**Kick-off: single-wafer plasma etch module**

Small chip and sensor labs want to etch oxide on 150 mm wafers without buying a cluster tool. We will build them a stand-alone inductively coupled plasma (ICP) etch module, 30 a year.

**Wafer and process**
- Wafers are 150 mm across and 0.675 mm thick, with a 57.5 mm flat. An operator lays them in by hand, standing, no higher than 1,350 mm above the floor.
- The process chamber stays under vacuum while wafers are changed. Base pressure is below 1 × 10⁻⁶ mbar.
- Process pressure is 5 to 80 mTorr with 100 sccm of gas in total.
- There are four gases: C4F8, SF6, oxygen and argon. C4F8 leaves polymer on cool walls, and flakes spoil wafers.
- The wafer's temperature follows the customer's chiller, whose fluid runs from -20 to +40 °C.
- Recipes use two distances between wafer and plasma source, at least 80 mm apart, changed without venting.

**Site**
- The bay is 1,100 mm wide, 2,200 mm long and 2,400 mm high. The module may weigh 700 kg dry.
- Mains are 400 V three-phase, 32 A, on an IEC 60309 plug.
- Piped to the bay are air at 6 bar, deionised water at 4 bar, nitrogen and process gases at 2 bar, and helium.
- The customer's pumps connect by KF40 (process) and KF16 (loading side). The extract hose has an 82 mm bore.

**Safety and service**
- Opening any cover over radio-frequency parts, or pressing the stop button, takes the mains from the RF generators.
- For wet cleaning, the plasma source must lift off without disturbing the fixed gas pipework.

We are a vacuum-equipment machine shop. At this volume we buy no moulds or press dies, and we have no spark erosion.

The designer's answer:

**What the wafer decides**

The wafer must follow the chiller, but in vacuum it hardly touches whatever it lies on. I need a gas behind it, and helium at 10 Torr pushes it off with 1.3 kPa. A clamp ring would hold it but cover its edge. I choose an electrostatic chuck: two poles at ±1.5 kV under 0.5 mm of alumina. With a permittivity near 9.8 the pull is ½ε₀(9.8 × 1,500 / 0.0005)² = 3.8 kPa over the poles, or about 2.5 kPa averaged over the wafer. The chuck is bonded to a brazed aluminium electrode with the chiller's channel inside.

Two source distances can come from moving the source or the wafer. The source carries water, gas and kilovolts, so the wafer moves. The platen rises 90 mm on an edge-welded bellows.

**Two kilonewtons of air under the platen**

The bellows has a mean diameter of 167.5 mm, so air pushes the platen up with 0.0220 m² × 101 kPa = 2,230 N. Add 40 N from the bellows, subtract about 350 N of weight, and 1,920 N remain to be held down. At 5.5 bar an 80 mm cylinder with a 20 mm rod pulls 4,712 mm² × 0.55 = 2,590 N. A 63 mm one would pull 1,540 N and let the platen creep up into the arm's path. An end lock holds it down if the air fails. A motor and screw would give any height, but I need only two, and the cylinder's cushioned ends give those. With such a force within reach of hands, the lift needs a fixed guard round its travel, with room for the moving hoses.

The lift hangs under the chamber on two 20 mm shafts, and its cylinder reaches down to 436 mm above the floor. That rules out a pump below the chamber, so the turbopump lies horizontally behind it.

**Getting the wafer in**

A small load lock in front keeps the chamber pumped. Its milled room is 11.6 litres, about 14 with the hatch and the gate's room, and vents through a 0.8 mm orifice at about 0.25 L/s, some 55 s. An articulated arm would need more joints in vacuum. The path is straight, so a carriage on one rail carries the blade 484 mm, pulled by a toothed belt. The motor stays outside behind a ferrofluid feedthrough. At 0.35 N m on a belt that moves 50 mm a turn it gives 44 N, against about 10 N needed.

The blade brings the wafer in 10 mm above the chuck. Three pins rise 15 mm from 0.8 mm below its face, so they lift the wafer 3.7 mm clear of the blade's top.

The gate between lock and chamber needs 2.5 N/mm on a 552 mm seal, or 1,380 N. Pressed straight on, that is beyond a 50 mm cylinder's 1,080 N. On a 30° wedge the cylinder supplies only half, 690 N before friction. Without spark erosion the wedge seat must be reachable by a ball mill, so the gate's room has 8.5 mm corner radii.

The operator should see the wafer, so the lid is clear acrylic. Over the 230 × 360 mm hatch a plain 20 mm plate sees about 0.5 × 0.101 × (230/20)² = 6.7 MPa; 15 mm would see 12, too near crazing. The handle's blind holes leave 6 mm of acrylic, and near the lid's middle a crack there could burst it in front of the operator. So the lid reaches 43 mm past its seal and carries the handle there, where the vacuum doesn't bend it. Two friction hinges of 3 N m work against the lid's 6.6 N m: it stays wherever it is left above 25°. It stops upright, which leaves 47 mm between handle and drum for the hand. Each lid still needs a proof test.

**Plasma, and what it does to the walls**

A flat coil needs a ceramic window over the 360 mm bore, bent by 10 kN of air. A coil round an alumina tube loads the ceramic in compression: 0.101 × 102 / 10 = 1 MPa in a 10 mm wall. I take the tube, 204 mm outside. Six pillars carry the source lid, with about 500 N of air load each, and the tube keeps 0.3 mm of end play. The three-turn, water-cooled copper coil stands 14 mm outside a slit screen.

Polymer settles on cool walls, so the spacer under the tube runs at 120 °C on four 400 W cartridges and stands on a laminate ring to keep its heat. Below it a removable anodised liner takes the dirt.

At 5 mTorr, 100 sccm (1.27 Torr L/s) needs 254 L/s at the chamber. I buy a 1,300 L/s pump and give it a 204 mm bore, since the liner's slots, the port and the valve may take more than half of its speed. A 150 mm bore would pass only (150/204)³ = 0.4 as much.

**A frame without front posts**

Front posts would stand beside the lift and its matching unit, where people work. So two posts behind the chamber, with forward arms, carry chamber and lock, a moment of about 980 N m. In 50 mm solid bar, 0.8 m free, each leans 490 × 0.8 / (210 GPa × 5.2 × 10⁻⁷ m⁴) = 0.0036 rad, or 0.2°. Tube of 50 × 3 would lean 0.5°. The shelf behind has slots and peeled shims to take up the sag. The gas box stands behind the pump on two rear legs, above the foreline's outlet.

**Making thirty a year**

The bodies of chamber, slit valve and lock are each milled from one 6061 billet, so their walls have no weld seams. Most O-ring grooves are 2.7 mm deep for 3.53 mm cord, a 24% squeeze. The platen bellows' flanges are turned from 316L, so that they can be welded to it. The control box and both matching units are folded 2 mm sheet on 10 mm floors tapped in their edges. Their hoods and backs are folded apart and welded, because so deep a U would strike the brake's ram. The control box's lid stays flat, since pressed ribs would need a die: a push of 50 N on its switch bends the plain sheet by at most 0.0128 × 50 × 0.368² / 52 = 0.0017 m, or 1.7 mm, which the switch's sliding shaft takes up. The frame is sawn S235, welded and powder-coated.

I buy the turbopump, valves, gauges, generators, flow controllers, cylinders, vacuum capacitors and all seals.

Assembly starts with frame and deck units, then the chamber. The platen is built aside and lowered in; the lift follows from beneath. Then come slit valve and lock, pumping line, source, drum, both matching units and gas box, and last water, with the outer air lines and wiring. Lines inside a cover go in before it is closed.

**Check against the brief**

- Bay: met with the gas door shut: about 950 mm wide over the extract spigot, 1,910 mm long over the door's latch, 2,125 mm high, within 1,100 × 2,200 × 2,400 mm. Missed with it open: the 710 mm door then reaches out to some 2,590 mm, so the bay must be open at the rear for gas service. The door must lift off instead of swinging; can the buyer give access from behind?
- Mass: estimated at 600 to 630 kg. Within 700 kg; to be weighed.
- Loading height: met. The wafer lies at 1,204 mm and passes over the lock's rim at 1,262 mm, both under 1,350.
- Vacuum kept between wafers: lock and gate provide for it, but friction in the wedge eats into the cylinder's reserve, so the gate's seal is to be tested. A coefficient of about 0.17 on pads and seal uses up all 390 N of it: the closing force must be worked out with their real friction, and a larger cylinder fitted if it falls short. Base pressure: to be tested.
- 5 to 80 mTorr at 100 sccm: to be tested, with C4F8 first, since heavy gas flows worst.
- Four gases: met, each with its own filter, valves and 100 sccm controller.
- Polymer and flakes: to be tested. The unheated liner and the water-cooled source lid can still collect polymer, so the test must find how often they need cleaning.
- Wafer temperature: to be tested. At -20 °C, moisture from the room's air would freeze on the electrode's underside, beside high voltage and RF, so the stem needs a dry nitrogen purge.
- Two distances: met, 90 mm apart where 80 are asked, and the bellows keeps the vacuum during the change; heights between them are not repeatable.
- Mains: met. The most loaded phase takes 8 A for the source and 7 A for the heaters, 15 A in all, of the 32 A that the IEC 60309 inlet brings.
- Piped services and connections: met. KF40, KF16 and an 82 mm spigot are fitted, and a regulator brings the air down to 5.5 bar.
- Covers and stop button: missed in part. The button and four coded cover switches lie in both channels of one safety relay, but panels that are only screwed on, such as the upper match's right-hand side and the lift's front plate, have no switch. Each such panel needs its own coded switch in both channels.
- Source removal: met, narrowly. With a short union taken out, the source's flange passes the fixed gas line by 7 mm, so the hoist must be centred.
- Thirty a year without moulds, dies or spark erosion: met for what we machine and fold. The drum's top is spun over a former that we can turn. The isostatically pressed alumina tube and the bellows' stamped plates still need tooling of their own; tube and bellows must come in sizes their makers already have tools for.

Weak spots: the posts' lean has to be shimmed out. Four plugs on each match board share one housing and are told apart only by sleeves, so the 24 V supply can be plugged into a motor driver's output; they must be keyed apart.

**Open points**

Not yet in the model that follows:
- Holding up its release: the lift's guard, the panels' switches and the stem's purge.
- Due before the series: the gas door, the match boards' keyed plugs and the parts that need tooling.

design.py (build123d, millimetres) builds the pieces and their assembly, and ends with product, the parts list, where each made piece names the folder of its shop programs. Its other words: bodies: what moves as one, the first standing still; joins: how the copies of a body hold; joints: a tree, each at 0 in the pose drawn; after: joints that move first; holds_by: the pair that keeps a setting, or hand, or load; lifts_off: kept on by its weight, or free to be pulled out; loose: taken away before the rest moves; stops: copies that meet at the end of a range; couples: gears, screws, belts and cables; springs: their two ends; order: each copy with the way it comes from, and how far; show: about six seconds of the product at work; yearly: how many are made in a year; spec: the ratings, loads, sizes and flows of such a product; drives: what moves each axis; tools: tool points with their payload; harnesses: wires and cables with their ends, holds and runs, cut to length. Part 1 of 11:

FILE: design.py
"""Single-wafer ICP oxide etch module for 150 mm wafers: load lock, slit valve, chamber, rising platen, source, pump and gas box."""
from functools import cache
from itertools import accumulate
from math import asin, copysign, cos, degrees, pi, radians, sin, tan

from build123d import *


# The origin is on the floor under the chamber's axis; the load lock points to -y.
UP, DOWN, LEFT, RIGHT, FRONT, BACK = (0, 0, 1), (0, 0, -1), (-1, 0, 0), (1, 0, 0), (0, -1, 0), (0, 1, 0)
ORIGIN, SIDES = (0, 0, 0), (-1, 1)

# ---- Standards
CLEAR = {3: 3.4, 4: 4.5, 5: 5.5, 6: 6.6, 8: 9, 10: 11, 16: 16.5, 20: 20.5, 22: 22.5}
PITCH = {3: 0.5, 4: 0.7, 5: 0.8, 6: 1, 8: 1.25, 10: 1.5, 12: 1.75, 16: 2}
CORE = {3: 2.5, 4: 3.3, 5: 4.2, 6: 5, 8: 6.8, 10: 8.5, 12: 10.2, 16: 14}  # tap drills
TIGHT, SLIP, LEAD_IN = -0.03, 0.03, 0.5  # reamed and bored seats against what goes in, and the chamfer at their mouths
EDGE_CHAMFER, LONG_EDGE = 0.5, 80  # on the outside of chamber and lock
HEAD = {3: 5.5, 4: 7, 5: 8.5, 6: 10, 8: 13, 10: 16, 16: 24}  # cap head's diameter, and hexagon across flats
KEY = {3: 2.5, 4: 3, 5: 4, 6: 5, 8: 6, 10: 8}
CORD, FINE_CORD = 3.53, 1.78
GROOVE = {CORD: (4.8, 2.7), FINE_CORD: (2.4, 1.35)}  # width and depth for 24% squeeze
KF = {16: (30, 17.2, 20, 16), 40: (55, 41.2, 40, 37)}  # KF flange: outside, recess, tube, bore
RING_WEB = 3.9  # KF and ISO centring rings
ISO_D, ISO_T, ISO_RECESS, ISO_SEAT, ISO_CIRCLE, ISO_BORE = 285, 16, 213, 4.5, 260, 204  # ISO-F 200 flange
SLIT_W, SLIT_H, SLIT_R = 228, 33, 6  # slit 200 low: the milled corners clear its 222 x 32
WAFER_D, WAFER_T, WAFER_FLAT = 150, 0.675, 57.5
BLADE_POCKET_D, RING_POCKET_D, RING_LEAD_IN = WAFER_D + 0.5, WAFER_D + 1.4, 1.5  # wafer pocket 150
SEAL_THREAD, SEAL_PITCH, SEAL_DEPTH, GASKET_T = 14.29, 1.411, 12.7, 0.7  # face seal 1/4
GAS_TUBE, GAS_WALL, GAS_BORE = 6, 1, 4.6
GAS_TUBE_BORE = GAS_TUBE - 2 * GAS_WALL
G18, G18_PITCH, G18_CORE, PORT_DEPTHS = 9.73, 0.907, 8.8, (9, 12)  # G1/8; a port's thread and core
RF_PLUG_L = 52
MOTOR_SIDE, MOTOR_L, MOTOR_PITCH = 42, 48, 31  # NEMA 17
SHEET, LIP, CASE_FLOOR, CASE_SEAM = 2, 20, 10, 21  # folded cases
TS35_W, TS35_WEB, TS35_H, TS35_T, POLE_W = 35, 27, 7.5, 1, 18  # mounting rail EN 60715, and the width of one pole on it
BOARD_T, BOARD_SPACER, BOARD_HOLE = 1.6, 12, 3.2

# ---- Frame
TUBE, TUBE_WALL, TUBE_R, LEG_W, HEAD_H = 50, 3, 5, 100, 30
BASE_Z, BASE_FRONT, BASE_BACK, RAIL_X, LEG_X = 80, -215, 1000, 260, 330
BASE_TOP, BASE_MID, LEG_Y = BASE_Z + TUBE, BASE_Z + TUBE / 2, BASE_BACK - LEG_W / 2
CROSS_L = 2 * RAIL_X - TUBE
POST_Y, BEARER_TOP, BEARER_FRONT, KNEE_L = 260, 985, -100, 70
# Posts and knees are solid bar: under the 980 N m of chamber and lock they lean 0.2 degrees, and the shelf comes 1.3 mm forward on its rail.
BAR_R = 2.5
DECK_RAILS, DECK_SCREW_X, DECK_T = (-40, POST_Y, 780), 40, 3
DECK_TOP = BASE_TOP + DECK_T
CHAMBER_BOLTS_Y = (-60, 120)
LEG_SLEEVE, VENT_D, VENT_AT = (12, 7), 4, 40  # crush sleeves, and the vents of closed tubes
SKIRT_SCREWS_Y, ANCHOR_PAD_Y = (-100, -20), 160  # an M12 pad under each side rail meets the middle of a floor anchor's slot
PAD_T, WHEEL_D, CASTOR_TRAIL = 12, 50, 42
CASTORS = [(-RAIL_X, -110, 70), (RAIL_X, -110, 100), (-LEG_X + 15, LEG_Y, -80), (LEG_X - 15, LEG_Y, -50)]  # x, y, swivel
DUCT_W, DUCT_D, DUCT_Z, DUCT_SCREWS = 50, 60, (110, 925), (330, 830)
PURGE_Z = 650
ANCHOR, ANCHOR_H, ANCHOR_WEB, GUSSET_X = (120, 210, 10), 88, 12, -18
ANCHOR_SLOTS = [(-35, 78), (35, 78), (35, 30)]

# ---- Units on the deck; cases are (x, y, z, rows of screws)
CONTROL_CASE, CONTROL_AT, ISOLATOR_AT = (172, 368, 417, 2), (-146, 506), (-95, 245)
SOURCE_GENERATOR, SOURCE_GENERATOR_AT = (133, 460, 430), (160, 530)  # a 3U case on its side
BIAS_GENERATOR, BIAS_GENERATOR_AT = (133, 350, 216), (160, 45)
UNIT_FEET = (90, 280)
DECK_ELBOWS = [(15, -100), (50, 20), (-180, -100)]  # chiller supply and return, and the lock's nitrogen
ROUGHING_AT, ROUGHING_PITCH, ROUGHING_DROP, WELD_END_X = (-60, -100), 48, 36, 33  # the lock pump's flange, under the deck
SERVICE_PANEL, SERVICE_AT, SERVICE_T = (170, 45, 140), (-140, 885), 3  # at the back of the deck
SERVICE_INLETS, SERVICE_INLET_Z, SERVICE_SCREWS = (-45, 15, 60), 105, [(-72, -28), (72, -28)]  # air, helium, nitrogen

# ---- Inside the control box. Switchgear is (wide, high, deep, terminals above, terminals below)
GEAR = {"End stop": (8, 48, 28, 0, 0), "Isolator block": (3 * POLE_W, 76, 62, 3, 3), "Contactor": (45, 84, 80, 3, 3), "Safety relay": (22.5, 90, 100, 8, 0), "Heater relay": (22.5, 90, 100, 2, 2),
        "Source breaker": (3 * POLE_W, 86, 68, 3, 3), "Breaker": (POLE_W, 86, 68, 1, 1), "Neutral block": (27, 70, 48, 2, 5),
        "Earth block": (36, 70, 48, 2, 6), "Power supply": (39, 124, 117, 0, 0)}
# Each rail: its height, the y at which its gear begins, and the gear from the front on
GEAR_RAILS = {"Upper": (ISOLATOR_AT[1], ISOLATOR_AT[0] - 1.5 * POLE_W - GEAR["End stop"][0], ["End stop", "Isolator block", "Breaker", "Contactor", "End stop"]),
              "Lower": (105, -134, ["End stop", "Safety relay", "Heater relay", "Source breaker", "Breaker", "Breaker", "Breaker", "Neutral block", "Earth block", "Power supply", "End stop"])}
GEAR_X, TERMINAL_Z, GEAR_SHOULDER, RAIL_SCREW_IN, COMB_POLES = CONTROL_CASE[0] / 2 - SHEET, 22, 44, 20, 6
MAINS_INLET_AT, MAINS_INLET_PITCH, MAINS_INLET_D, MAINS_INLET_DEEP = (-35, 255), 60, 52, 26  # IEC 60309, 32 A, five poles
LACING_BARS, LACING_D, FLOOR_TIES, WALL_TIES, CONTROL_EARTH = [(-15, 176), (-25, 320)], 8, [(5, -15), (5, 55)], [(-48, 120), (-48, 250)], (-55, 110)
GEAR_TIES = [(-60, 176), (-150, 85), (-150, 290), (-75, 345)]
RESET_AT, RESET_TRAVEL, UPPER_TIER_Z, UPPER_TIER = (-54, 40), 3, 48, 4  # the reset button on the roof, and the safety relay's second row of terminals
CONTROLLER_BOARD, CONTROLLER_BOARD_AT, CONTROLLER_HOLES = (156, 204), (84, 292), [(0, 33), *[(s * 72, y) for s in SIDES for y in (-96, 33, 96)]]
SMALL_BOARD, SMALL_BOARD_HOLES = (108, 82), [(i * 49, j * 36) for i in SIDES for j in SIDES]

# ---- Chamber and shroud
CHAMBER_Z, CHAMBER_TOP, CHAMBER_X, CHAMBER_Y = 935, 1298, 272, 235
CHAMBER_H = CHAMBER_TOP - CHAMBER_Z
CHAMBER_BORE, CHAMBER_FLOOR, FLOOR_HOLE, CHAMBER_SEAL = 360, 40, 146, 372
CHAMBER_CHEEK, CHAMBER_KEEL = [(212, -CHAMBER_Y), (CHAMBER_X, -115)], CROSS_L / 2 - 2  # its slanted front corners, and what hangs between the bearers
STEP_X, STEP_Y, STEP_R = 175, 190, 12  # the rear corners are stepped back for the gauge ports
CHAMBER_SLIT = (230, SLIT_H, 7, 98)  # slit 200 low: wider, for the corners that so long a cutter leaves
GAUGE_DRILLING, GAUGE_SPOT_FACE = (12, 135), (14, 13)  # the slanted drill starts on a flat, inside the stub's seal
TRANSFER_Z, PUMP_Z = 1207, 1125
GAUGE_PORTS = [(-225, STEP_Y, 1228), (-225, STEP_Y, 1045), (225, STEP_Y, 1150), (225, STEP_Y, 1045)]
STUB_L, STUB_D, STUB_T, STUB_CIRCLE, STUB_SEAL = 55, 56, 8, 43, 25
WINDOW_D, WINDOW_T, WINDOW_BORE, WINDOW_SEAL, RETAINER_D, RETAINER_T, RETAINER_CIRCLE, RETAINER_SCREWS = 40, 6, 24, 32, 65, 6, 54, 3
LINER_T, WINDOW_SEAT = 2.5, WINDOW_T + 0.1  # the retainer bears on the wall and not on the quartz
UV_FILTER_T = 3  # outside the quartz of the two sight ports
SIGHT_SEAT = WINDOW_SEAT + UV_FILTER_T
SHROUD_Z, SHROUD_TOP, SIGHT_D = 934, 1300, 52
SHROUD_LINE = [(197, -254), (224, -254), (290, -120), (290, 175)]
HOOD_X, HOOD_Y, HOOD_LIP, HOOD_CHEEK = 197, -306, 16, (48, 112)
SHROUD_SCREWS = [(s * 208, y) for s in SIDES for y in (-146, 146)]

# ---- Platen, drawn lowered
CHUCK_TOP, CHUCK_D, CHUCK_T, CHUCK_FLAT = 1194, 146, 6, 67  # wafer chuck 150: the wafer overhangs it by 2, at its flat too
DIELECTRIC_T, POLE_T, POLE_R, POLE_GAP, POLE_ANGLES, HELIUM_RING = 0.5, 0.5, (24, 69), 14, (-73, -107), (3, 0.1)
POLE_ROD_D, ROD_SLEEVE_D, HELIUM_BORE = 3, 6, 3
# The helium crosses the chuck's 1 kV of bias in pores of 30 micrometres, too small for it to light; the plug's dense sleeve covers both bond lines.
PLUG_D, PLUG_L, PLUG_HOLE, PLUG_SINK = 5, 16, 5.2, 0.2
PLUG_Z = CHUCK_TOP - PLUG_SINK - PLUG_L
ROD_BARE, CHOKE_D, CHOKE_L, CHOKE_SKIRT = 6, 9, 26, 16
ELECTRODE_D, ELECTRODE_T, ELECTRODE_BASE_T, INSULATOR_D, INSULATOR_T, DISH_T = 190, 20, 14, 220, 20, 18
CHANNEL, COOLANT_TUBE, HELIUM_TUBE, BIAS_ROD_D, SOCKET_DEPTH, BRAZE_GAP = (10, 12), (10, 7), (6, 3), 10, 10, 0.1
CHUCK_Z, EDGE_RING_PLAY, POLE_FLAT = CHUCK_TOP - CHUCK_T, 0.2, CHUCK_FLAT - 4
EDGE_RING_H, EDGE_RING_LEDGE = CHUCK_T + 2, CHUCK_T - 0.2
ELECTRODE_Z = CHUCK_Z - ELECTRODE_T
ELECTRODE_BASE_Z = ELECTRODE_Z - ELECTRODE_BASE_T
INSULATOR_Z = ELECTRODE_BASE_Z - INSULATOR_T
DISH_Z = INSULATOR_Z - DISH_T
PLATEN_SEAL, PLATEN_CIRCLE, UPPER_CIRCLE, LOWER_CIRCLE, LOWER_SEAL = 177, 158, 208, 164, 186
UPPER_FLANGE_T, LOWER_FLANGE_T, LOWER_SCREW_SINK = 10, 14, 18
# Six steel screws hold the electrode down against the air in the stem; each is live, and stands in an alumina bush.
BUSH_CUP, BUSH_NECK, BUSH_FLOOR, BUSH_SINK = (12.5, 9, 10), (8, 5.3, 14), 2.5, 13.5  # outside, bore, length
BELLOWS_Z = (CHAMBER_Z + CHAMBER_FLOOR + LOWER_FLANGE_T, DISH_Z - UPPER_FLANGE_T)
STEM_D, STEM_BORE, STEM_CIRCLE, STEM_SPIGOT = 140, 116, 128, 3
SERVICE_R, OUTER_CHANNEL_R, COOLANT_ANGLES, HELIUM_ANGLE, RF_ANGLE, TAIL_Z = 47, 67, (-55, -125), -90, 90, 775
HELIUM_TAIL_Z = TAIL_Z - CHOKE_L - 14  # both nuts of its union lie below the chokes, where spanners reach them
PIN_CIRCLE, PIN_D, CUP_H, CUP_FLOOR, CUP_SEAL, CUP_CIRCLE, SPIDER_Z, SPIDER_T, PIN_COLLAR_Z = 36, 3, 40, 6, 52, 64, 1130, 6, 1064
CUP_Z, PIN_PARK = ELECTRODE_BASE_Z - CUP_H, 0.8  # the lowered pins stand so far under the chuck's face
TAIL_L, POLE_Z = ELECTRODE_BASE_Z + SOCKET_DEPTH - TAIL_Z, CHUCK_TOP - DIELECTRIC_T - POLE_T
PIN_FOOT, PIN_SEAT, PIN_HOLE, CUP_FLANGE_T, CUP_SEAT = 2.5, 2.48, PIN_D + 0.5, 6, 11
# ISO 21287 cylinders. spare: stroke left when the work stops the piston; tip: the rod's thread, negative if female.
# lock: the cap of a sprung bolt that holds the retracted piston until air comes to drive it out, so that platen and gate stay clear of the arm.
PLATEN_CYLINDER = dict(bore=80, stroke=90, spare=0, side=96, length=144, pitch=72, screw=8, rod=20, flats=17, proud=50, thread=16, tip=15, port=G18, lock=40)
PIN_CYLINDER = dict(bore=20, stroke=15, spare=0, side=36, length=52, pitch=22, screw=4, rod=10, flats=9, proud=6, thread=6, tip=-12, port=5, lock=0)
YOKE_X, YOKE_Y, YOKE_Z, YOKE_T = (-110, 148), (-143, 158), (630, 815), 15
YOKE_PILLARS = [(x, y) for x in (-88, 88) for y in (-20, 70)]
GUIDES, GUIDE_D, BUSHING_D, BUSHING_L, ANVIL_T = [(0, -115), (0, 115)], 20, 32, 42, 20
END_GAP = CHAMBER_Z - YOKE_Z[1] - PLATEN_CYLINDER["stroke"]  # the cylinder's own cushioned caps end the stroke, and leave room for a finger over and under the yokes
ANVIL_Z = YOKE_Z[0] - END_GAP - ANVIL_T
GUIDE_SEAT = 6  # each end of a shaft stands in a bored seat
YOKE_ROWS = (YOKE_Z[0] + YOKE_T / 2, YOKE_Z[1] - YOKE_T / 2)
YOKE_END_SCREWS, YOKE_SIDE_SCREW = (-70, 90), -110
YOKE_AIR, YOKE_HELIUM, YOKE_SOCKET = [(68, 38), (68, 12)], (-72, 25), (-80, 125)  # services through the lower yoke
CHUCK_SUPPLY, CHUCK_SUPPLY_AT, CHUCK_SUPPLY_PITCH = (76, 56, 50), (85, 120), 92
BIAS_WINDOW, BIAS_WINDOW_AT, BIAS_STRAP_END = (120, 110), (sum(YOKE_Y) / 2 + 20, TAIL_Z - 40), (-150, 730)  # y, z and x, z
REED_D, REED_L, REED_SLOT_Y = 4, 20, 4.5  # cylinder switches in round slots
COOLANT_ELBOWS, ELBOW_REACH, ELBOW_DROP = [(122, YOKE_Y[0] - SHEET, 782), (60, YOKE_Y[0] - SHEET, 690)], 42, 45
TAIL_HOSE, TAIL_BEND, TAIL_TURNS = (14, 10), 45, [(690, -66), (670, -83)]  # the z of each hose's first corner, the y of its last
LAGGING_D = 40  # foam sleeve over the chiller's hoses of 16 x 10

# ---- Slit valve: origin on the stem's axis at the body's underside
LOCK_Y, LOCK_Z = -312, 1112
SLIT_Y, SLIT_Z, SLIT_BODY_H, SLIT_BODY_W, SLIT_FLANGE_W, SLIT_FLANGE_T = -274, 1092, 163, 312, 374, 12
SLIT_FACES = (LOCK_Y - SLIT_Y, -CHAMBER_Y - SLIT_Y)
SLIT_BOLT_X = 174
SLIT_BOLTS = [(s * SLIT_BOLT_X, z) for s in SIDES for z in (1115, 1235)]
CHAMBER_DOWELS, LOCK_DOWELS = [[(s * SLIT_BOLT_X, z) for s in SIDES] for z in (1175, 1160)]  # staggered, so that the valve fits one way round only
DOWEL_D, DOWEL_L = 6, 18
DOWEL_SEAT, DOWEL_FLOAT = 9, 1  # the second dowel of each pair stands in a slot, which takes up scatter and warmth
SEAT_ANGLE, SEAT_Y, GATE_Z, GATE_H, GATE_W, CAVITY_Y, CAVITY_W = 30, 8, 87, 57, 250, (-28, 26), 268
CAVITY_R, WAIST_R = 8.5, 9.5  # a ball mill of 14 finishes the seat and every corner of the gate's room
GATE_SEAL, BONNET_SEAL, BONNET_T, SLIT_BLOCK_H, SLIT_BLOCK_SINK = (238, 50, 14), (277, 63, 12), 15, 83, 21
BONNET_SCREWS, SLIT_BLOCK_SCREWS = [(s * 148, y) for s in SIDES for y in (-16, 16)], [(s * 85, y) for s in SIDES for y in (-18, 18)]
SLIT_CYLINDER = dict(bore=50, stroke=50, spare=10, side=66, length=105, pitch=46.5, screw=6, rod=16, flats=13, proud=8, thread=10, tip=-20, port=G18, lock=28)
GATE_STEM_Z, GATE_COLLAR_D, GATE_COLLAR_T = SLIT_CYLINDER["proud"] + SLIT_CYLINDER["stroke"] - BONNET_T - SLIT_BLOCK_H, 34, 5  # the bellows is edge-welded to the collar
GATE_PADS, PAD_D, PAD_SEAT, GATE_PLAY = [(s * 118.5, z) for s in SIDES for z in (10, 38)], 8, 6, 1  # they take the wedge's thrust off the stem
DOVETAIL, DOVETAIL_ANGLE, DOVETAIL_ENTRY = 6.2, 60, 7  # the floor and flanks of the gate's groove, whose mouth is narrower than the cord
GATE_SPIGOT, GATE_SCREW_Z, GATE_SCREW_SINK = (12, 13), GATE_COLLAR_T + 6.5, 10  # the gate is set square, then held by a cross screw
GATE_STEM_TAP, TOMMY_HOLE, SPANNER_WINDOW = 19, (5, 30), (34, 44)  # with the gate down, stem and piston rod are tightened through the block
STEM_BUSH, BLOCK_TIE = (20, 16.06, 25), (60, -SLIT_CYLINDER["side"] / 2, 15)

# ---- Load lock: origin in the middle of the rear face, at the body's underside
LOCK_W, LOCK_L, LOCK_H, LOCK_TOP_T, LOCK_FLANGE_W, LOCK_FLANGE_T = 300, 574, 150, 12, 390, 20
LOCK_RIM = LOCK_H - LOCK_TOP_T
LOCK_FLOOR, LOCK_ROOM, LOCK_ROOM_Y, LOCK_SEAL = 53, (252, 541, 14), -282.5, (264, 552.5, 20)  # 11.6 litres
LOCK_TOP_SCREWS = [(0, -566), *[(s * 142, y) for s in SIDES for y in (-566, -380, -220, -120, -10)]]
LOCK_PORTS = [(-75, -110), (-75, -240), (-75, -370)]  # roughing, vent, gauge
# Nitrogen enters the lock through an orifice, 0.25 litres a second at 2 bar, and a sintered cup that lies lower than the wafer.
VENT_PORT, DIFFUSER, DIFFUSER_THREAD, VENT_ORIFICE = LOCK_PORTS[1], (36, 22), (12, 10), 0.8
LOCK_EYES = [(s * 50, -270) for s in SIDES]  # M8 for lifting eyes
LID_SWITCH_Y, LID_SWITCH, LID_MAGNET_X, LID_MAGNET = -450, (6, 32), 130, (8, 4)
SENSOR_X, SENSOR_REACH, ARM_MAGNET = 38, 48, (6, 25)  # reed sensors feel the carriage through the floor
LID_W, LID_T, LID_FRONT, HINGE_Y, LID_OPEN = 276, 20, -503, -80, 90
LID_TOP = LOCK_Z + LOCK_H + LID_T
HATCH, HATCH_Y, HATCH_SEAL = (230, 360, 15), -271, (242, 372, 21)
HINGE_X, HINGE_W, HINGE_SCREWS, HINGE_SCREW_SINK = 144.25, 11.5, (-13, 13), 14
HANDLE_Y, HANDLE_PITCH, HANDLE_H, HANDLE_D = -484, 190, 68, 28  # in front of the seal, so that its holes don't weaken the lid under vacuum
HANDLE_SEAT, HANDLE_THREAD = 19, (12, 14)  # screwed on from outside, into blind holes
HINGE_SLOT, HINGE_SLOT_DEPTH, LID_FLOAT = 10.2, 35.2, 1.2  # the lid rises on its hinges to lie flat on the unsqueezed seal
# Two friction hinges of 3 N m against the lid's 6.6: it stays wherever it is left above 25 degrees, and from there sinks shut with 0.2 J.
HINGE_BARREL, HINGE_FLAG, HINGE_SHAFT, HINGE_KNURL_D = (10, 35), (50, 3), (6, 30), 8
FLAG_GROOVE_DEPTH = HINGE_FLAG[1] + 0.2
ARM_STROKE, ARM_HOME, RAIL_Y, RAIL_L, RAIL_H, GUIDE_H = 484, -525, -283, 530, 10, 16
RAIL_SCREWS = [(0, 80 * k) for k in range(-3, 4)]
RAIL_W, RAIL_DOWEL_SEAT, RAIL_DOWELS_Y, BLOCK_SCREWS = 15, DOWEL_L - 3, (-483, -83), (25, 20)
CARRIAGE_Z, CARRIAGE_T, BEAM_T, BEAM_L, BLADE_T = LOCK_FLOOR + GUIDE_H, 13, 8, 235, 2.5
WAFER_HOME, BLADE_POCKET, BLADE_RELIEF = -LOCK_Y - ARM_STROKE, 0.5, (WAFER_D - 6, 0.8)
HAND_OVER = LOCK_Z + CARRIAGE_Z + CARRIAGE_T + BEAM_T + BLADE_T - BLADE_POCKET - CHUCK_TOP  # the pins' lift at which the blade takes the wafer
BEAM_SCREWS, BLADE_SCREWS = [(0, -11), (0, 11)], [(s * 12, BEAM_L - y) for s in SIDES for y in (8, 22)]
STOP_X, EAR_W, STOP_D = -30, 10, 6
BELT_X, BELT_Y, BELT_Z, BELT_W, BELT_T, PULLEY_R = 85, (-541.5, -24), 64, 6, 1.3, 7.7  # T2.5, 20 teeth
BELT_BACK, BELT_GRIP = BELT_X - PULLEY_R - BELT_T, BELT_T - 0.2
TENSIONER, TENSIONER_SCREWS, TENSION_TRAVEL = (18, 66, 6), (-26, -46), 4  # the idler's plate slides in slots
FEED_FLANGE, FEED_SCREWS, FEED_SPACER, MOTOR_PLATE_T, ARM_COUPLING_L = (70, 50, 8), (58, 36), 90, 4, 28
FEED_NOSE_D, FEED_HOLE = 22, 23  # the feedthrough's nose passes the floor, so that its upper bearing stands 17 under the belt
COVER_H, COVER_T, COVER_TOP_SCREWS, COVER_FOOT_SCREWS = 313, 1.5, (-562, -413), (-558, -250)
BATTEN, BATTEN_Y, BATTEN_SCREWS = (15, 20), (-570, -30), (-480, -120)
BATTEN_X = LOCK_W / 2 - COVER_T - BATTEN[0] / 2
TRAY_HOLES = [(-20, -410), (-20, -260)]
STOP_Z, STOP_TRAVEL, WELL = -50, 4, (80, 76, 36)

# ---- Pumping line, along +y behind the chamber
SPOOL_Y, SPOOL_D, SPOOL_L, THROTTLE_T, TURBO_L = CHAMBER_Y + RING_WEB, 218, 102, 88, 320
THROTTLE_Y = SPOOL_Y + SPOOL_L + RING_WEB
TURBO_Y = THROTTLE_Y + THROTTLE_T + RING_WEB
THROTTLE_TOP, PENDULUM_L, PIVOT_ANGLE, PENDULUM_SWING, PENDULUM_D = 185, 200, 11, 84, 220
EXHAUST_Y, EXHAUST_DROP, BACKING_L, BYPASS_PORT, DUMP_PORT = 250, 175, 130, (-55, 0, 100), (0, 31, 100)
FORELINE_Y, FORELINE_TOP, WELD_FLANGE_L = TURBO_Y + EXHAUST_Y, PUMP_Z - EXHAUST_DROP - 2 * RING_WEB - BACKING_L, 20
FORELINE = [(0, FORELINE_Y, FORELINE_TOP - WELD_FLANGE_L), (0, FORELINE_Y, 670), (0, 430, 520), (0, 430, 210), (0, BASE_BACK - WELD_FLANGE_L, 210)]
FORELINE_BEND, SADDLE_Y, SADDLE_PITCH, SADDLE_H = 80, 860, 60, 30
CORRUGATED = (KF[16][2], KF[16][2] - 1)  # thin-walled hose, its corrugations
GAUGE_VALVE_L, BYPASS_L, TREE_L, TREE_BRANCHES, KF16_LEG = 150, 100, 150, (48, 116), 40
BYPASS_TURN, BYPASS_REACH, MANOMETER = 24, 270, (88, 45, 105)
TREE_D, TREE_STAY_Y, TREE_STAY, TREE_STAY_PITCH, TREE_CAP_H, STAY_TIE, THROTTLE_LEFT = 22, 421, (50, 20), 36, 20, 33, -170
TURBO_PURGE_AT, TURBO_WATER_AT = (45, 235), [(135, 215), (135, 265)]  # angle and place along the pump
TURBO_DRIVE_AT = (160, 0, 242)

# ---- Source
SPACER_D, SPACER_H, SPACER_ROOF, SPACER_FLANGE_D, SPACER_FLANGE_T, SPACER_CIRCLE, SPACER_FLAT = 420, 177, 22, 466, 16, 446, 204
SPACER_TOP = CHAMBER_TOP + SPACER_H
# The spacer stands on a laminate ring outside its seal and touches neither chamber nor clamp: at 120 C it loses about 1 kW of its heaters' 1.6.
SPACER_SPIGOT_D, BREAK_T, SPACER_GAP, CLAMP_GAP = 382, 5, 0.5, 3
TUBE_PLAY, LID_EYE_CIRCLE = 0.3, 320  # the lid bears on the pillars and only its O-ring on the tube; three M8 take the hoist's eyes
MAGNETS, MAGNET_CIRCLE, MAGNET_D, MAGNET_L = 16, 398, 12, 80
HEATER_CIRCLE, HEATER_D, HEATER_L, HEATER_HEAD, HEATER_TAB, HEATER_TAB_T = 386, 10, 80, 20, 14, 1.5
CUTOUT_ANGLE, SPACER_EARTH_ANGLE, PROBE_ANGLE, LEAD_CLIP_ANGLES, CUTOUT_H, PROBE_H = 0, 68, 165, (24, 95, 270, 340), 14, 22  # on the heaters' circle
ENDPOINT_Z, ENDPOINT_ANGLES, ENDPOINT_DEPTH = 1440, (180, 0), 30
SOURCE_TUBE_D, SOURCE_BORE, SOURCE_H, TUBE_RECESS, TUBE_SEAL = 204, 184, 200, 2, 193.6  # O-rings BS 264
SOURCE_LID_Z, SOURCE_LID_D, SOURCE_LID_T, PILLAR_CIRCLE, PILLAR_D, LID_BOLT_SINK = SPACER_TOP + SOURCE_H, 360, 30, 330, 16, 15
PILLAR_STUD_L, PILLAR_RELIEF = 12, (6, 2.5)  # M8
SHOWER_D, SHOWER_T, SHOWER_CIRCLE, SHOWER_HOLE, PLENUM_D, PLENUM_H, TUBE_SEAT_D = 180, 6, 166, 1, 150, 3, SOURCE_TUBE_D + 0.6
LID_WAY_R, LID_WAY, WATER_COVER_W, WATER_COVER_T, WATER_PORT_ANGLES = 126, (16, 8), 28, 8, (140, 170)
GAS_INLET, GAS_NOTCH, GAS_DROP = (60, 160, 9), (24, 9), (4, 25)  # in the source lid; the notch's reach and radius, the drop's bore and y
INLET_SEAL, INLET_COLLAR_D = 12.6, 17.5
# With the swivel union taken out sideways, the fixed gas line ends 240 from the axis and the source lifts past it.
GAS_UNION_L, GAS_ELBOW_L, GAS_ELBOW_W, GAS_ELBOW_SCREW, GAS_ELBOW_TOP = 50, 44, 12, -15, 6
GAS_ELBOW_AT = (GAS_INLET[0], GAS_INLET[1] + 22 + 2 * GASKET_T + GAS_UNION_L + GAS_ELBOW_L, SOURCE_LID_Z + GAS_INLET[2])
SCREEN_T, SCREEN_GAP, CLAMP_D, CLAMP_T, CLAMP_SCREW_R, CLAMP_LUG, CLAMP_NECK, CLAMP_SLIT, CLAMP_TURN = 1, 2, 260, 22, 121, 14, 111, 8, 160
CLAMP_PORT_ANGLES, CLAMP_WAY_R, CLAMP_WAY, CLAMP_COVER, CLAMP_Z = (22, 322), 114, (8, 16), (14, 3), (SPACER_TOP + CLAMP_GAP, SOURCE_LID_Z - CLAMP_GAP - CLAMP_T)
SCREEN_H = SOURCE_H - 2 * CLAMP_GAP
# Neither clamp is a closed turn: a bush parts each screw from one lug, and both stand clear of spacer and lid. One strap, opposite the slit, earths the screen.
BUSH_HOLE = BUSH_NECK[0] + 0.2
EARTH_STRAP_SCREW, CLAMP_FLAT_R = (142, 50), CLAMP_D / 2 - 1
COIL_R, COIL_TUBE, COIL_PITCH, COIL_TURNS, COIL_Z, COIL_TAIL, TERMINAL_X, TERMINAL_Y, TERMINAL_T = 122, 10, 22, 3, 1560, 40, 43, 142, 16
COMB_ANGLES, COMB_H, COMB_W, COMB_SLOT, TERMINAL_W, TERMINAL_SOCKET = (150, 270, 390), 70, 24, COIL_TUBE + 0.7, 24, (COIL_TUBE + 0.3, 10)
STRAP_W, STRAP_END = 20, 340

# ---- Drum
DRUM_R, DRUM_SPLIT, DRUM_GAP, DRUM_TOP, DRUM_EDGE, CROWN_H = 270, 1476, 4, 1900, 16, 30
DRUM_IN, DRUM_Z = DRUM_R - SHEET, DRUM_SPLIT + DRUM_GAP
SPIGOT_Z, SPIGOT_T, SPIGOT_SKIM, FOOT_T = (1448, 1542), 4, 0.15, 6
COVER_SWITCH_AT, COVER_SWITCH_L, COVER_SWITCH_W = (170, 1530), 16, 17  # it stays 14 outside the path of the spacer's flange
UPSTAND, UPSTAND_TOP = (60, 142), 1715
PANEL, PANEL_Z = (52, 150), (1505, 1733)
PANEL_SCREWS = [(angle, z) for angle in (PANEL[0] + 3, PANEL[1] - 2.5) for z in (1518, 1620, 1722)]
KNOBS = [(-46, 1527), (-134, 1527)]
CATCHES = [(angle, 1461) for angle in (-46, -134, 134)]
PORT_COVER, PORT_COVER_T, PORT_SCREW_ANGLE, CATCH_T = (96, 74), 3, 8.5, 1
TERMINAL_BOXES = {"left": (133, 0, 100, (1312, 1424), 352), "right": (0, 180, 64, (1320, 1474), 298)}  # angle, offset, width, z, reach
DRUM_FAN, DRUM_FAN_PITCH, FAN_POST_L, GRILLE_HOLE, BOX_WALL, BOX_EDGE, BOX_CORNER = 120, 105, 165, 7, 4, 3, 18
HEATER_TERMINAL, HEATER_TERMINAL_AT, HEATER_TERMINAL_PITCH = (24, 48, 18), (280, 104), 36
TUNNEL_W, TUNNEL_Z, TUNNEL_WALL = 140, (1545, 1665), 14
TUNNEL_SCREWS = [(s * (TUNNEL_W / 2 - 5), z) for s in SIDES for z in (1570, 1645)]  # they bond the match to the drum
WATER_ANGLE, WATER_REACH, WATER_W, WATER_Z, WATER_PAD = 133, 350, 110, (1508, 1688), 10
WATER_FACE_R, WATER_FACE_HOLES = 310, (64, 162)  # M4, in the corners round the pad
WATER_WAYS = [(25, 1664), (25, 1632), (25, 1603), (25, 1566), (-25, 1590), (-25, 1560)]  # across, height
WATER_SCREWS_Z, ELBOW_REACH_R, WATER_BORE = (1552, 1680), 318, 6
SPOT_FACE_X, SPOT_FACE_D = 274, 21  # seats of the inner fittings

# ---- Shelf and matching units
SHELF_Z, SHELF_T = PUMP_Z + THROTTLE_TOP, 10
SHELF_TOP = SHELF_Z + SHELF_T
SHELF_EDGE, SHELF_SCREWS = [(206, 327), (214, 503), (262, 600), (262, 950)], [(-200, 930), (200, 930)]
# The throttle valve locates the shelf and the RF tunnel the upper match: slots and peeled shims take up sag and tolerance.
SHELF_SLOT, MATCH_FLOAT, SHELF_SHIM = (7.2, 8), 4, (30, 6.6, 3)
CONTROLLER_AT, CONTROLLER, CONTROLLER_PITCH = (-65, 375), (84, 80, 160), 108
CONTROLLER_SCREWS = [(CONTROLLER_AT[0] + s * CONTROLLER_PITCH / 2, CONTROLLER_AT[1]) for s in SIDES]
DETECTOR_AT, DETECTOR, DETECTOR_PITCH, BOBBIN_AT, BOBBIN_WAIST = (-135, 485), (62, 135, 75), 100, (-119, 631), (6, 62)
UPPER_CASE, MATCH_FRONT, UPPER_MATCH_Z = (320, 232, 353, 3), 288, 1540
UPPER_MATCH_Y = MATCH_FRONT + UPPER_CASE[1] / 2
MATCH_LEGS = [(-70, 95), (130, 95), (130, -70), (0, -70)]  # in the upper match
STAY_X, STAY_W, STAY_Z = 142, 22, (1695, 1752)
UPPER_JACK, LOWER_JACK = (0, 128), (-15, 45)
LOWER_CASE, LOWER_MATCH_Z = (140, 305, 618.5, 5), 200  # raised, its roof stays 26 under chamber and bearer
LOWER_MATCH_AT = (YOKE_X[0] - LOWER_CASE[0] / 2, sum(YOKE_Y) / 2)
MATCH_FAN, MATCH_FAN_PITCH, MATCH_FAN_AT = 92, 82.5, (40, 545)
LID_VENT, LID_VENTS, LID_VENT_PITCH, LID_VENT_Z = (30, 3), 3, 6, 470  # under the lower match's fan
# The upper fan blows over the capacitors and on through the RF tunnel into the drum; the lower one's air leaves by slots in the back.
UPPER_FAN_Z, MATCH_VENT, MATCH_VENTS, MATCH_VENT_PITCH, MATCH_VENT_Z = 100, (44, 4), (2, 12), (54, 10), 110
# A tuner is a pair of motor-driven vacuum capacitors, load and tune
TUNER_BASE, TUNER_PITCH, TUNER_POSTS, TUNER_H, TUNER_DECK_T, CAPACITOR_H = (80, 210, 40), 130, (96, 200), 220, 5, 133
TUNER_SCREWS, TUNER_SINK, UPPER_TUNER_Y, TUNER_COUPLING_L = [(-25, 0), (25, 0)], 32, 22, 28
# The tall base and the cranked live strap keep the coil's 5.5 kV 26 from the floor and 29 from the tunnel's sill.
STRAP_CRANK, STRAP_CRANK_Y = 20, 70
# An earthed can shuts each tuner's board and motors off from the RF; the cables and the cooling air pass narrow slots in its ends.
BOARD_SCREEN, BOARD_SCREEN_T, SCREEN_FOOT_W, SCREEN_SLOT, SCREEN_SLOT_X = (116, 178, 70), 1, 14, (10, 58), 45
# From the jack, the load capacitor goes to earth and the tune capacitor on to the work. The coil, about 8 + j200 ohms with plasma,
# takes 540 and 64 pF; the electrode, about 3 - j60 ohms behind an inductor of 1.9 microhenry, takes 930 and 133 pF.
CAPACITOR_Z, CAPACITOR_NECK, CAPACITOR_SCREW_R = TUNER_BASE[2] + SHEET, (24, 15), 24
FEED_Z, FEED_PLATE, JACK_PIN_L, PICKUP = CAPACITOR_Z + CAPACITOR_H - CAPACITOR_NECK[1], (64, 172), 22, (36, 14)
SOURCE_JACK_D, BIAS_JACK_D = 29, 15.88  # 7-16 and N
SHUNT_W, SHUNT_LEG, SHUNT_SCREW, RETURN_LEG, RETURN_SCREW = 40, 45, 57, -28, -42
INDUCTOR_R, INDUCTOR_ROD, INDUCTOR_PITCH, INDUCTOR_TURNS, INDUCTOR_Y, LUG_REACH = 25, 6, 14, 12.5, -25, 20
RISER_Y, STANDOFF_Y, STANDOFF_D, STANDOFF_H = 130, 100, 16, 95
FAN_LEAD_AT, FAN_GROMMET_D, FAN_SOCKET = (78, 470), 10, (-42, 370)

# ---- Gas box: origin in the middle of its front lower edge
GAS_Y, GAS_Z, GAS_W, GAS_D, GAS_H, GAS_LIP, DOOR_D, DOOR_GAP = 800, 1335, 710, 180, 790, 12, 20, 2
GAS_BOLTS_Y = (60, 140)
INLET_TOP, INLET_PITCH, INLETS, LINES, GROMMET_D = 723, 51.5, 9, 4, 25
GAS_SPACER, GAS_PANEL_T, GAS_PANEL_SCREWS = 20, 5, [(s * 333, z) for s in SIDES for z in (76, 700)]
GAS_PANEL_Y = SHEET + GAS_SPACER + GAS_PANEL_T
STICK_PLATE_W, STICK_PLATE_T, STICK_AXIS = 48, 5, 12.7  # MFC foot; each unit comes on a plate that is screwed on from the door's side
STICK_FOOT_Y = GAS_PANEL_Y + STICK_PLATE_T
STICK_Y = STICK_FOOT_Y + STICK_AXIS
INLET_Z = [INLET_TOP - k * INLET_PITCH for k in range(INLETS)]
FILTER_X, FILTER_L, GAS_VALVE_L, MFC_L, GLAND_L = -292, 84, 70.6, 124, 60
INLET_VALVE_X = FILTER_X + FILTER_L + GASKET_T + GAS_VALVE_L / 2
MFC_X = INLET_VALVE_X + (GAS_VALVE_L + MFC_L) / 2 + GASKET_T
OUTLET_VALVE_X = 2 * MFC_X - INLET_VALVE_X
STICK_END = OUTLET_VALVE_X + GAS_VALVE_L / 2 + GASKET_T
MFC_FEET, VALVE_FEET = [(-34.5, -19.5), (34.5, 19.5)], [(-14, -19.5), (14, 19.5)]
MANIFOLD_X, MANIFOLD_W, MANIFOLD_BORE, MANIFOLD_RUN_ON, OUTLETS_Z = 312, 20, 6, 5, (426, 373)
EXTRACT_AT, EXTRACT_D, PURGE_INLET = (120, 720), 110, (79, 271)
DOOR_HINGES_Z, DOOR_AXIS, HINGE_L, LATCH_AT = (110, 680), (GAS_W / 2 + 11, GAS_D + DOOR_GAP / 2), 70, (-318, GAS_H / 2)
LEAF_SCREWS, LINE_GLAND_L = (11, 22), 25
PURGE_STUB, PURGE_RISER_X, GAS_BEND, GAS_VALVE_H = 34, -275, 15, 93
PURGE_ORIFICE = 0.1  # in the purge inlet: about 250 sccm at 2 bar
GAS_BOARD_AT, PILOT_ISLAND_AT, GAS_TIES = (-190, 270), (-50, 400), [(-160, 450), (-180, 120), (-40, 120), (230, 120), (180, 250)]  # on the panel
DOOR_SWITCH, DOOR_SWITCH_AT, DOOR_SWITCH_PITCH, EXTRACT_SWITCH_AT, PILOT_AIR_AT = (30, 60, 30), (-262, 148), 20, (275, 125), (284, 60)  # on the floor

# ---- Water: three supply and return pairs down the left side
RISERS = [(-282, 668), (-320, 668), (-320, 625), (-282, 625), (-320, 775), (-282, 775)]
UNION_Z, WATER_PLATE_Z, WATER_PLATE_T, FLOW_SWITCH_L, HOSE_D, HOSE_BORE = 1262, 802, 8, 110, 10, 7
WATER_PLATE_TOP = WATER_PLATE_Z + WATER_PLATE_T
HELIUM_AT, HELIUM_UNIT, HELIUM_PITCH = (-200, 575), (90, 140, 70), 100
HEADER_X, HEADER_Y, HEADER_Z, HEADER_BOLT_Z, HEADER_BOLTS_X = (-352, -262), (595, BASE_BACK - LEG_W), (280, 340), 293, (-10, 10)
GALLERY_Z, GALLERY_D, GALLERY_L, PUMP_WATER_Y, WATER_TIE = HEADER_Z[1] - 20, 8, 188, 720, (-270, 722)

# ---- Wiring
SOCKET_L, LOADER_PLUG = 20, (-45, -385, 46)
FRONT_SOCKETS = {1: (46, 50), 2: (11, 50), 13: (11, 110), 14: (46, 170), 15: (46, 280)}  # in the control box, by number
TOP_SOCKETS = {3: (54, -106), 4: (18, -106), 5: (-18, -146), 6: (-54, -146), 7: (54, -146), 8: (18, -146), 16: (-54, -106), 17: (-54, 120), 18: (54, -66), 20: (-18, -106),
               21: (18, -66), 22: (-18, 160), 23: (50, -18), 24: (2, -26), 25: (-18, 120), 26: (-18, 80)}
# 230 V leaves by M23 sockets and 400 V by an M40, so that no plug fits the other; on all of them PE has the leading earth contact.
POWER_SOCKETS, PHASE_SOCKET, PHASE_THREAD = (3, 7, 12, 18, 24), 23, 22
FILTER_SOCKETS = (9, 10)  # in the walls of the two matches
DECK_TIES, TRAY_TIES, SHELF_TIES = [(x, y) for x in (-100, -135) for y in (40, -150)], [(50, -420), (-90, -420)], [(250, 650), (215, 540)]
UPPER_SOCKET, LOWER_SOCKET, GAS_SOCKET, BOX_SOCKETS = (50, 60), (-20, 570), (-284, 70), {"left": (315, -1, 56), "right": (270, 1, 60)}
ISLAND_AT, ISLAND, ISLAND_PITCH, STATION_PITCH, AIR_FITTING_L = (0, 150), (130, 100, 50), 116, 16, 16
PLATE_TIES, SWITCH_TIE, SERVICE_TIES, DUCT_TIES = [(-20, -122), (-38, -122)], (30, -100), [(-42, 700), (-42, 330), (58, 700), (58, 330)], (890, 700)
# The cable bridge stands on the control box and carries the cables over the heated foreline; its sizes are in the box's frame.
BRIDGE_Y, BRIDGE_Z, BRIDGE_REACH, BRIDGE_LEG, BRIDGE_SLOT, BRIDGE_BAR = (-188, 108), (393, 585), 130, 30, (12, 4), 8
BRIDGE_TIE_X = CONTROL_CASE[0] / 2 + BRIDGE_REACH - BRIDGE_SLOT[0]
BRIDGE_TIES = {8: -170, 7: -146, 4: -122, 3: -98, 24: -46, 23: -14, 26: 64, 25: 92}  # the y of each socket's cable
UPPER_RAIL_Z, RAIL_TIE_X, LEG_TIE_Y, LEG_TIES = BEARER_TOP - 1.5 * TUBE - 5, 165, -30, (400, 750, 1100)
HOSE_POST_AT, PILOT_POSTS = (-16, 88), [(-215, 545), (66, 545)]  # on the deck and on the gas panel
SHELF_EARTH, DECK_EARTH, LUG_T, TIE_H = (195, 450), (215, 820), 1, 12
INTERLOCK, INTERLOCK_PITCH, INTERLOCK_FOOT_T, INTERLOCK_REACH = (26, 16, 22), 28, 3, 24
COVER_MAGNET = (10, 18, 8)  # coded, and bonded inside each cover
INTERLOCKS_Y = (65, 127, 25)  # behind the lids of the upper and the lower match, and the yoke's cover
# What the pins of the signal sockets carry, from pin 1 on; each goes to the controller board's connector of the same number
BUS, PHASES = ["0V", "BUS_A", "BUS_B"], ["L1", "L2", "L3"]
UNIT_NETS, FAN_NETS, GAS_CHAIN = ["+24V_UNITS", *BUS], ["+24V_DRIVE", "0V"], ["GAS_ENABLE", "DOOR_SHUT", "GAS_SAFE"]
ARM_COILS, LOAD_COILS, TUNE_COILS = [[f"{motor}_{coil}" for coil in ("A+", "A-", "B+", "B-")] for motor in ("ARM", "LOAD", "TUNE")]
FLOWS, MATCH_NETS = [f"FLOW{k + 1}" for k in range(len(RISERS))], ["+24V_DRIVE", *BUS]
# Both channels of the safety relay run through the stop button and the switches of the four RF covers; each net is named for what it comes from.
GUARDS = ["RELAY", "STOP", "YOKE", "BIAS", "MATCH", "DRUM"]
LOOPS = {guard: [f"{end}_{channel}" for channel in (1, 2) for end in (GUARDS[k - 1], guard)] for k, guard in enumerate(GUARDS)}

CHUCK_NETS = ["CLAMP_ON", "CLAMP_OK", "0V", "+24V_DRIVE"]
SOCKET_NETS = {
    1: [*ARM_COILS, "+5V_ENC", "0V", "ARM_ENC_A", "ARM_ENC_B", "+24V", "LID_SHUT", "+24V", "ARM_HOME", "+24V", "ARM_OUT"],
    2: [*LOOPS["STOP"], "+24V", "0V", "LOCK_PRESSURE", "ROUGH", "0V", "VENT", "0V"],
    4: [*MATCH_NETS, *LOOPS["MATCH"]], 5: [*UNIT_NETS, "GAS_ENABLE"], 6: [*MATCH_NETS, *LOOPS["BIAS"]], 8: ["+24V", "0V", "VACUUM_OK"],
    13: ["+24V", "PLATEN_DOWN", "+24V", "PLATEN_UP", "+24V", "GATE_OPEN", "+24V", "GATE_SHUT", "LINK_A", "LINK_B", "0V"],
    14: ["GATE_DROP", "GATE_LIFT", "GAUGE_AIR", "BYPASS_AIR", "PLATEN_LIFT", "PLATEN_DROP", "BACKING_AIR", "PINS_AIR", "0V"],
    15: ["+24V", "PINS_DOWN", "+24V", "PINS_UP", *LOOPS["YOKE"], *CHUCK_NETS],
    16: ["+24V", "0V", "CHAMBER_PRESSURE", "CHAMBER_RETURN", "+24V", "0V", "FORELINE_PRESSURE", "+24V", "FORELINE_OK", "GAUGE_VALVE", "0V"],
    17: UNIT_NETS, 20: ["+24V", "0V", "SPACER_PT100", "PT100_RETURN", *LOOPS["DRUM"]], 21: UNIT_NETS,
    22: [net for flow in FLOWS for net in ("+24V", flow)], 25: ["RF_ENABLE", *BUS], 26: ["PUMP_RUN", *BUS],
}
POWER_HEADER, SAFETY_HEADER = 30, 31
MULTICORE_D = {3: 3.7, 4: 4, 5: 4.4, 6: 4.6, 7: 4.9, 8: 5.2, 10: 5.6, 12: 6, 14: 6.4}  # PTFE cables of 0.25 mm2, by their number of cores
SAFETY_NETS = ["+24V", "0V", *LOOPS["RELAY"], "+24V", "0V", "DRIVE_FEED", "+24V_DRIVE", "HEAT_ON", "0V"]
PICKUP_NETS, PILOT_NETS = ["RF_VOLTS", "0V", "RF_AMPS_A", "RF_AMPS_B"], [*["INLETS"] * LINES, *[f"LINE{k + 1}" for k in range(LINES)], "PURGE", "0V"]


# ---- Patterns and places
CUT = Mode.SUBTRACT
ABOVE, BELOW = (Align.CENTER, Align.CENTER, Align.MIN), (Align.CENTER, Align.CENTER, Align.MAX)


def seat(point, way=UP, across=None):
    """A place whose z points along way."""
    way = Vector(way).normalized()
    across = Vector(across or (BACK if abs(way.X) > 0.9 else RIGHT))
    return Location(Plane(origin=point, x_dir=across - way * across.dot(way), z_dir=way))


def seats(points, way=UP, frame=Pos()):
    return [frame * seat(point, way) for point in points]


def within(frames, places):
    return [frame * place for frame in frames for place in places]


def polar(r, angle, z=0):
    return (r * cos(radians(angle)), r * sin(radians(angle)), z)


def circle(d, n, z=0, start=0):
    return [polar(d / 2, start + 360 * k / n, z) for k in range(n)]


def corners(w, l, z=0, at=(0, 0)):
    return [(at[0] + i * w / 2, at[1] + j * l / 2, z) for i in SIDES for j in SIDES]


def level(points, z):
    return [(point[0], point[1], z) for point in points]


def radial(r, angle, z):
    """A place on a drum, z outward and x along the circumference."""
    return seat(polar(r, angle, z), polar(1, angle), polar(1, angle + 90))


def spot(frame, x=0, y=0, z=0):
    return tuple((frame * Pos(x, y, z)).position)


def way_of(frame, way=UP):
    return tuple(Vector(spot(frame, *way)) - frame.position)


def in_groove(frame, cord=CORD):
    return frame * Pos(0, 0, -GROOVE[cord][1] / 2)


# ---- Features, for use inside BuildPart
def block(x, y, z, mode=Mode.ADD):
    """A box between limits; a single number is a centred width."""
    x, y, z = [sorted(v) if isinstance(v, tuple) else (-v / 2, v / 2) for v in (x, y, z)]
    with Locations((x[0], y[0], z[0])):
        Box(x[1] - x[0], y[1] - y[0], z[1] - z[0], align=Align.MIN, mode=mode)


def boss(d, z0, z1, frame=Pos(), mode=Mode.ADD):
    with Locations(frame * Pos(0, 0, z0)):
        Cylinder(d / 2, z1 - z0, align=ABOVE, mode=mode)


def hexagon(flats, z0, z1, frame=Pos(), mode=Mode.ADD):
    with BuildSketch(Plane(frame).offset(z0)) as outline:
        RegularPolygon(flats / 2, 6, major_radius=False)
    extrude(outline.sketch, z1 - z0, mode=mode)


def slab(w, l, r, z0, z1, frame=Pos(), mode=Mode.ADD):
    with BuildSketch(Plane(frame).offset(z0)) as outline:
        RectangleRounded(w, l, r)
    extrude(outline.sketch, z1 - z0, mode=mode)


def profile(plane, points):
    """A closed outline; a third number rounds that corner."""
    with BuildSketch(plane) as outline:
        Polygon(*[point[:2] for point in points], align=None)
        for u, v, r in [point for point in points if len(point) == 3]:
            fillet(outline.vertices().sort_by_distance((u, v, 0))[0], r)
    return outline.sketch


def prism(plane, points, start, end, mode=Mode.ADD):
    extrude(profile(plane.offset(start), points), end - start, dir=plane.z_dir, mode=mode)


def lathe(points, frame=Pos(), mode=Mode.ADD):
    """Revolves (radius, z) points about the frame's z."""
    revolve(profile(Plane(frame * Plane.XZ.location), points), Axis(frame.position, way_of(frame)), mode=mode)


def break_edges(body):
    """Chamfers the long, square outside edges that run along x, y or z."""
    faces, side = body.faces(), EDGE_CHAMFER / cos(radians(45))
    for axis in (Axis.X, Axis.Y, Axis.Z):
        for edge in body.edges().filter_by(axis).filter_by(lambda edge: edge.length > LONG_EDGE):
            a, b = [face.normal_at(edge @ 0.5) for face in faces if edge in face.edges()]
            if abs(a.dot(b)) < 0.01 and not body.is_inside(edge @ 0.5 + (a - b) * 0.1):
                with Locations(seat(edge @ 0.5, axis.direction, a + b)):
                    Box(side, side, edge.length, mode=CUT)


def drill(places, d, depth):
    """Holes that go in against each place's z; a tapped hole has its thread's major diameter."""
    with Locations(*places):
        Cylinder(d / 2, depth, align=BELOW, mode=CUT)


def tap(places, m, depth, core=None):
    """Blind tapped holes: the core is drilled three pitches deeper than the thread, or to the depth given."""
    drill(places, m, depth)
    drill(places, CORE[m], core or depth + 3 * PITCH[m])


def pipe_port(places):
    """G1/8, for a fitting that seals on its face."""
    drill(places, G18, PORT_DEPTHS[0])
    drill(places, G18_CORE, PORT_DEPTHS[1])


def ream(places, d, depth, blind=False):
    """A seat with a lead-in; under a blind one the drilled hole runs on."""
    drill(places, d, depth)
    if blind:
        drill(places, round(d - 0.2, 1), depth + 1)
    with Locations(*places):
        Cone(d / 2 - LEAD_IN, d / 2 + LEAD_IN, 2 * LEAD_IN, align=BELOW, mode=CUT)


def slots(places, w, travel, depth):
    for place in places:
        with BuildSketch(Plane(place)) as outline:
            SlotCenterToCenter(travel, w, rotation=90)
        extrude(outline.sketch, -depth, mode=CUT)


def dowel_seats(hole, slot):
    """A reamed hole places the mate; a slot along x, toward that hole, only keeps it from turning."""
    d = DOWEL_D + SLIP
    ream([hole], d, DOWEL_SEAT)
    slots([slot * Rot(0, 0, 90)], d, DOWEL_FLOAT, DOWEL_SEAT)
    mouth = (d + DOWEL_FLOAT) / 2 + LEAD_IN
    lathe([(0, 0), (0, -mouth), (mouth, 0)], slot, CUT)


def counterbore(places, m, through, deep=None):
    drill(places, CLEAR[m], through)
    drill(places, HEAD[m] + 1, deep or m + 1)


def countersink(places, m, through):
    drill(places, CLEAR[m], through)
    with Locations(*places):
        Cone(m / 2, 1.12 * m, 0.62 * m, align=BELOW, mode=CUT)


def groove(frame, d, cord=CORD):
    """The ring, d across at its middle, lies against the groove's inner wall."""
    (wide, deep), r = GROOVE[cord], (d - cord) / 2
    lathe([(r, 0), (r, -deep), (r + wide, -deep), (r + wide, 0)], frame, CUT)


def loop_groove(frame, w, l, r):
    over, deep = 2 * GROOVE[CORD][0] - CORD, GROOVE[CORD][1]
    with BuildSketch(Plane(frame)) as outline:
        RectangleRounded(w + over, l + over, r + over / 2)
        RectangleRounded(w - CORD, l - CORD, r - CORD / 2, mode=CUT)
    extrude(outline.sketch, -deep, mode=CUT)


def fold(plane, points, start, end, t=SHEET):
    """Sheet folded along an anticlockwise outer line, with an inside radius of one thickness."""
    line = [Vector(*point) for point in points]
    inward = [Vector(UP).cross(b - a).normalized() for a, b in zip(line, line[1:])]
    mitres = [inward[0], *[(a + b) / (1 + a.dot(b)) for a, b in zip(inward, inward[1:])], inward[-1]]
    inner = [tuple(point + mitre * t)[:2] for point, mitre in zip(line, mitres)][::-1]
    prism(plane, [points[0], *[(*q, 2 * t) for q in points[1:-1]], points[-1], inner[0], *[(*q, t) for q in inner[1:-1]], inner[-1]], start, end)
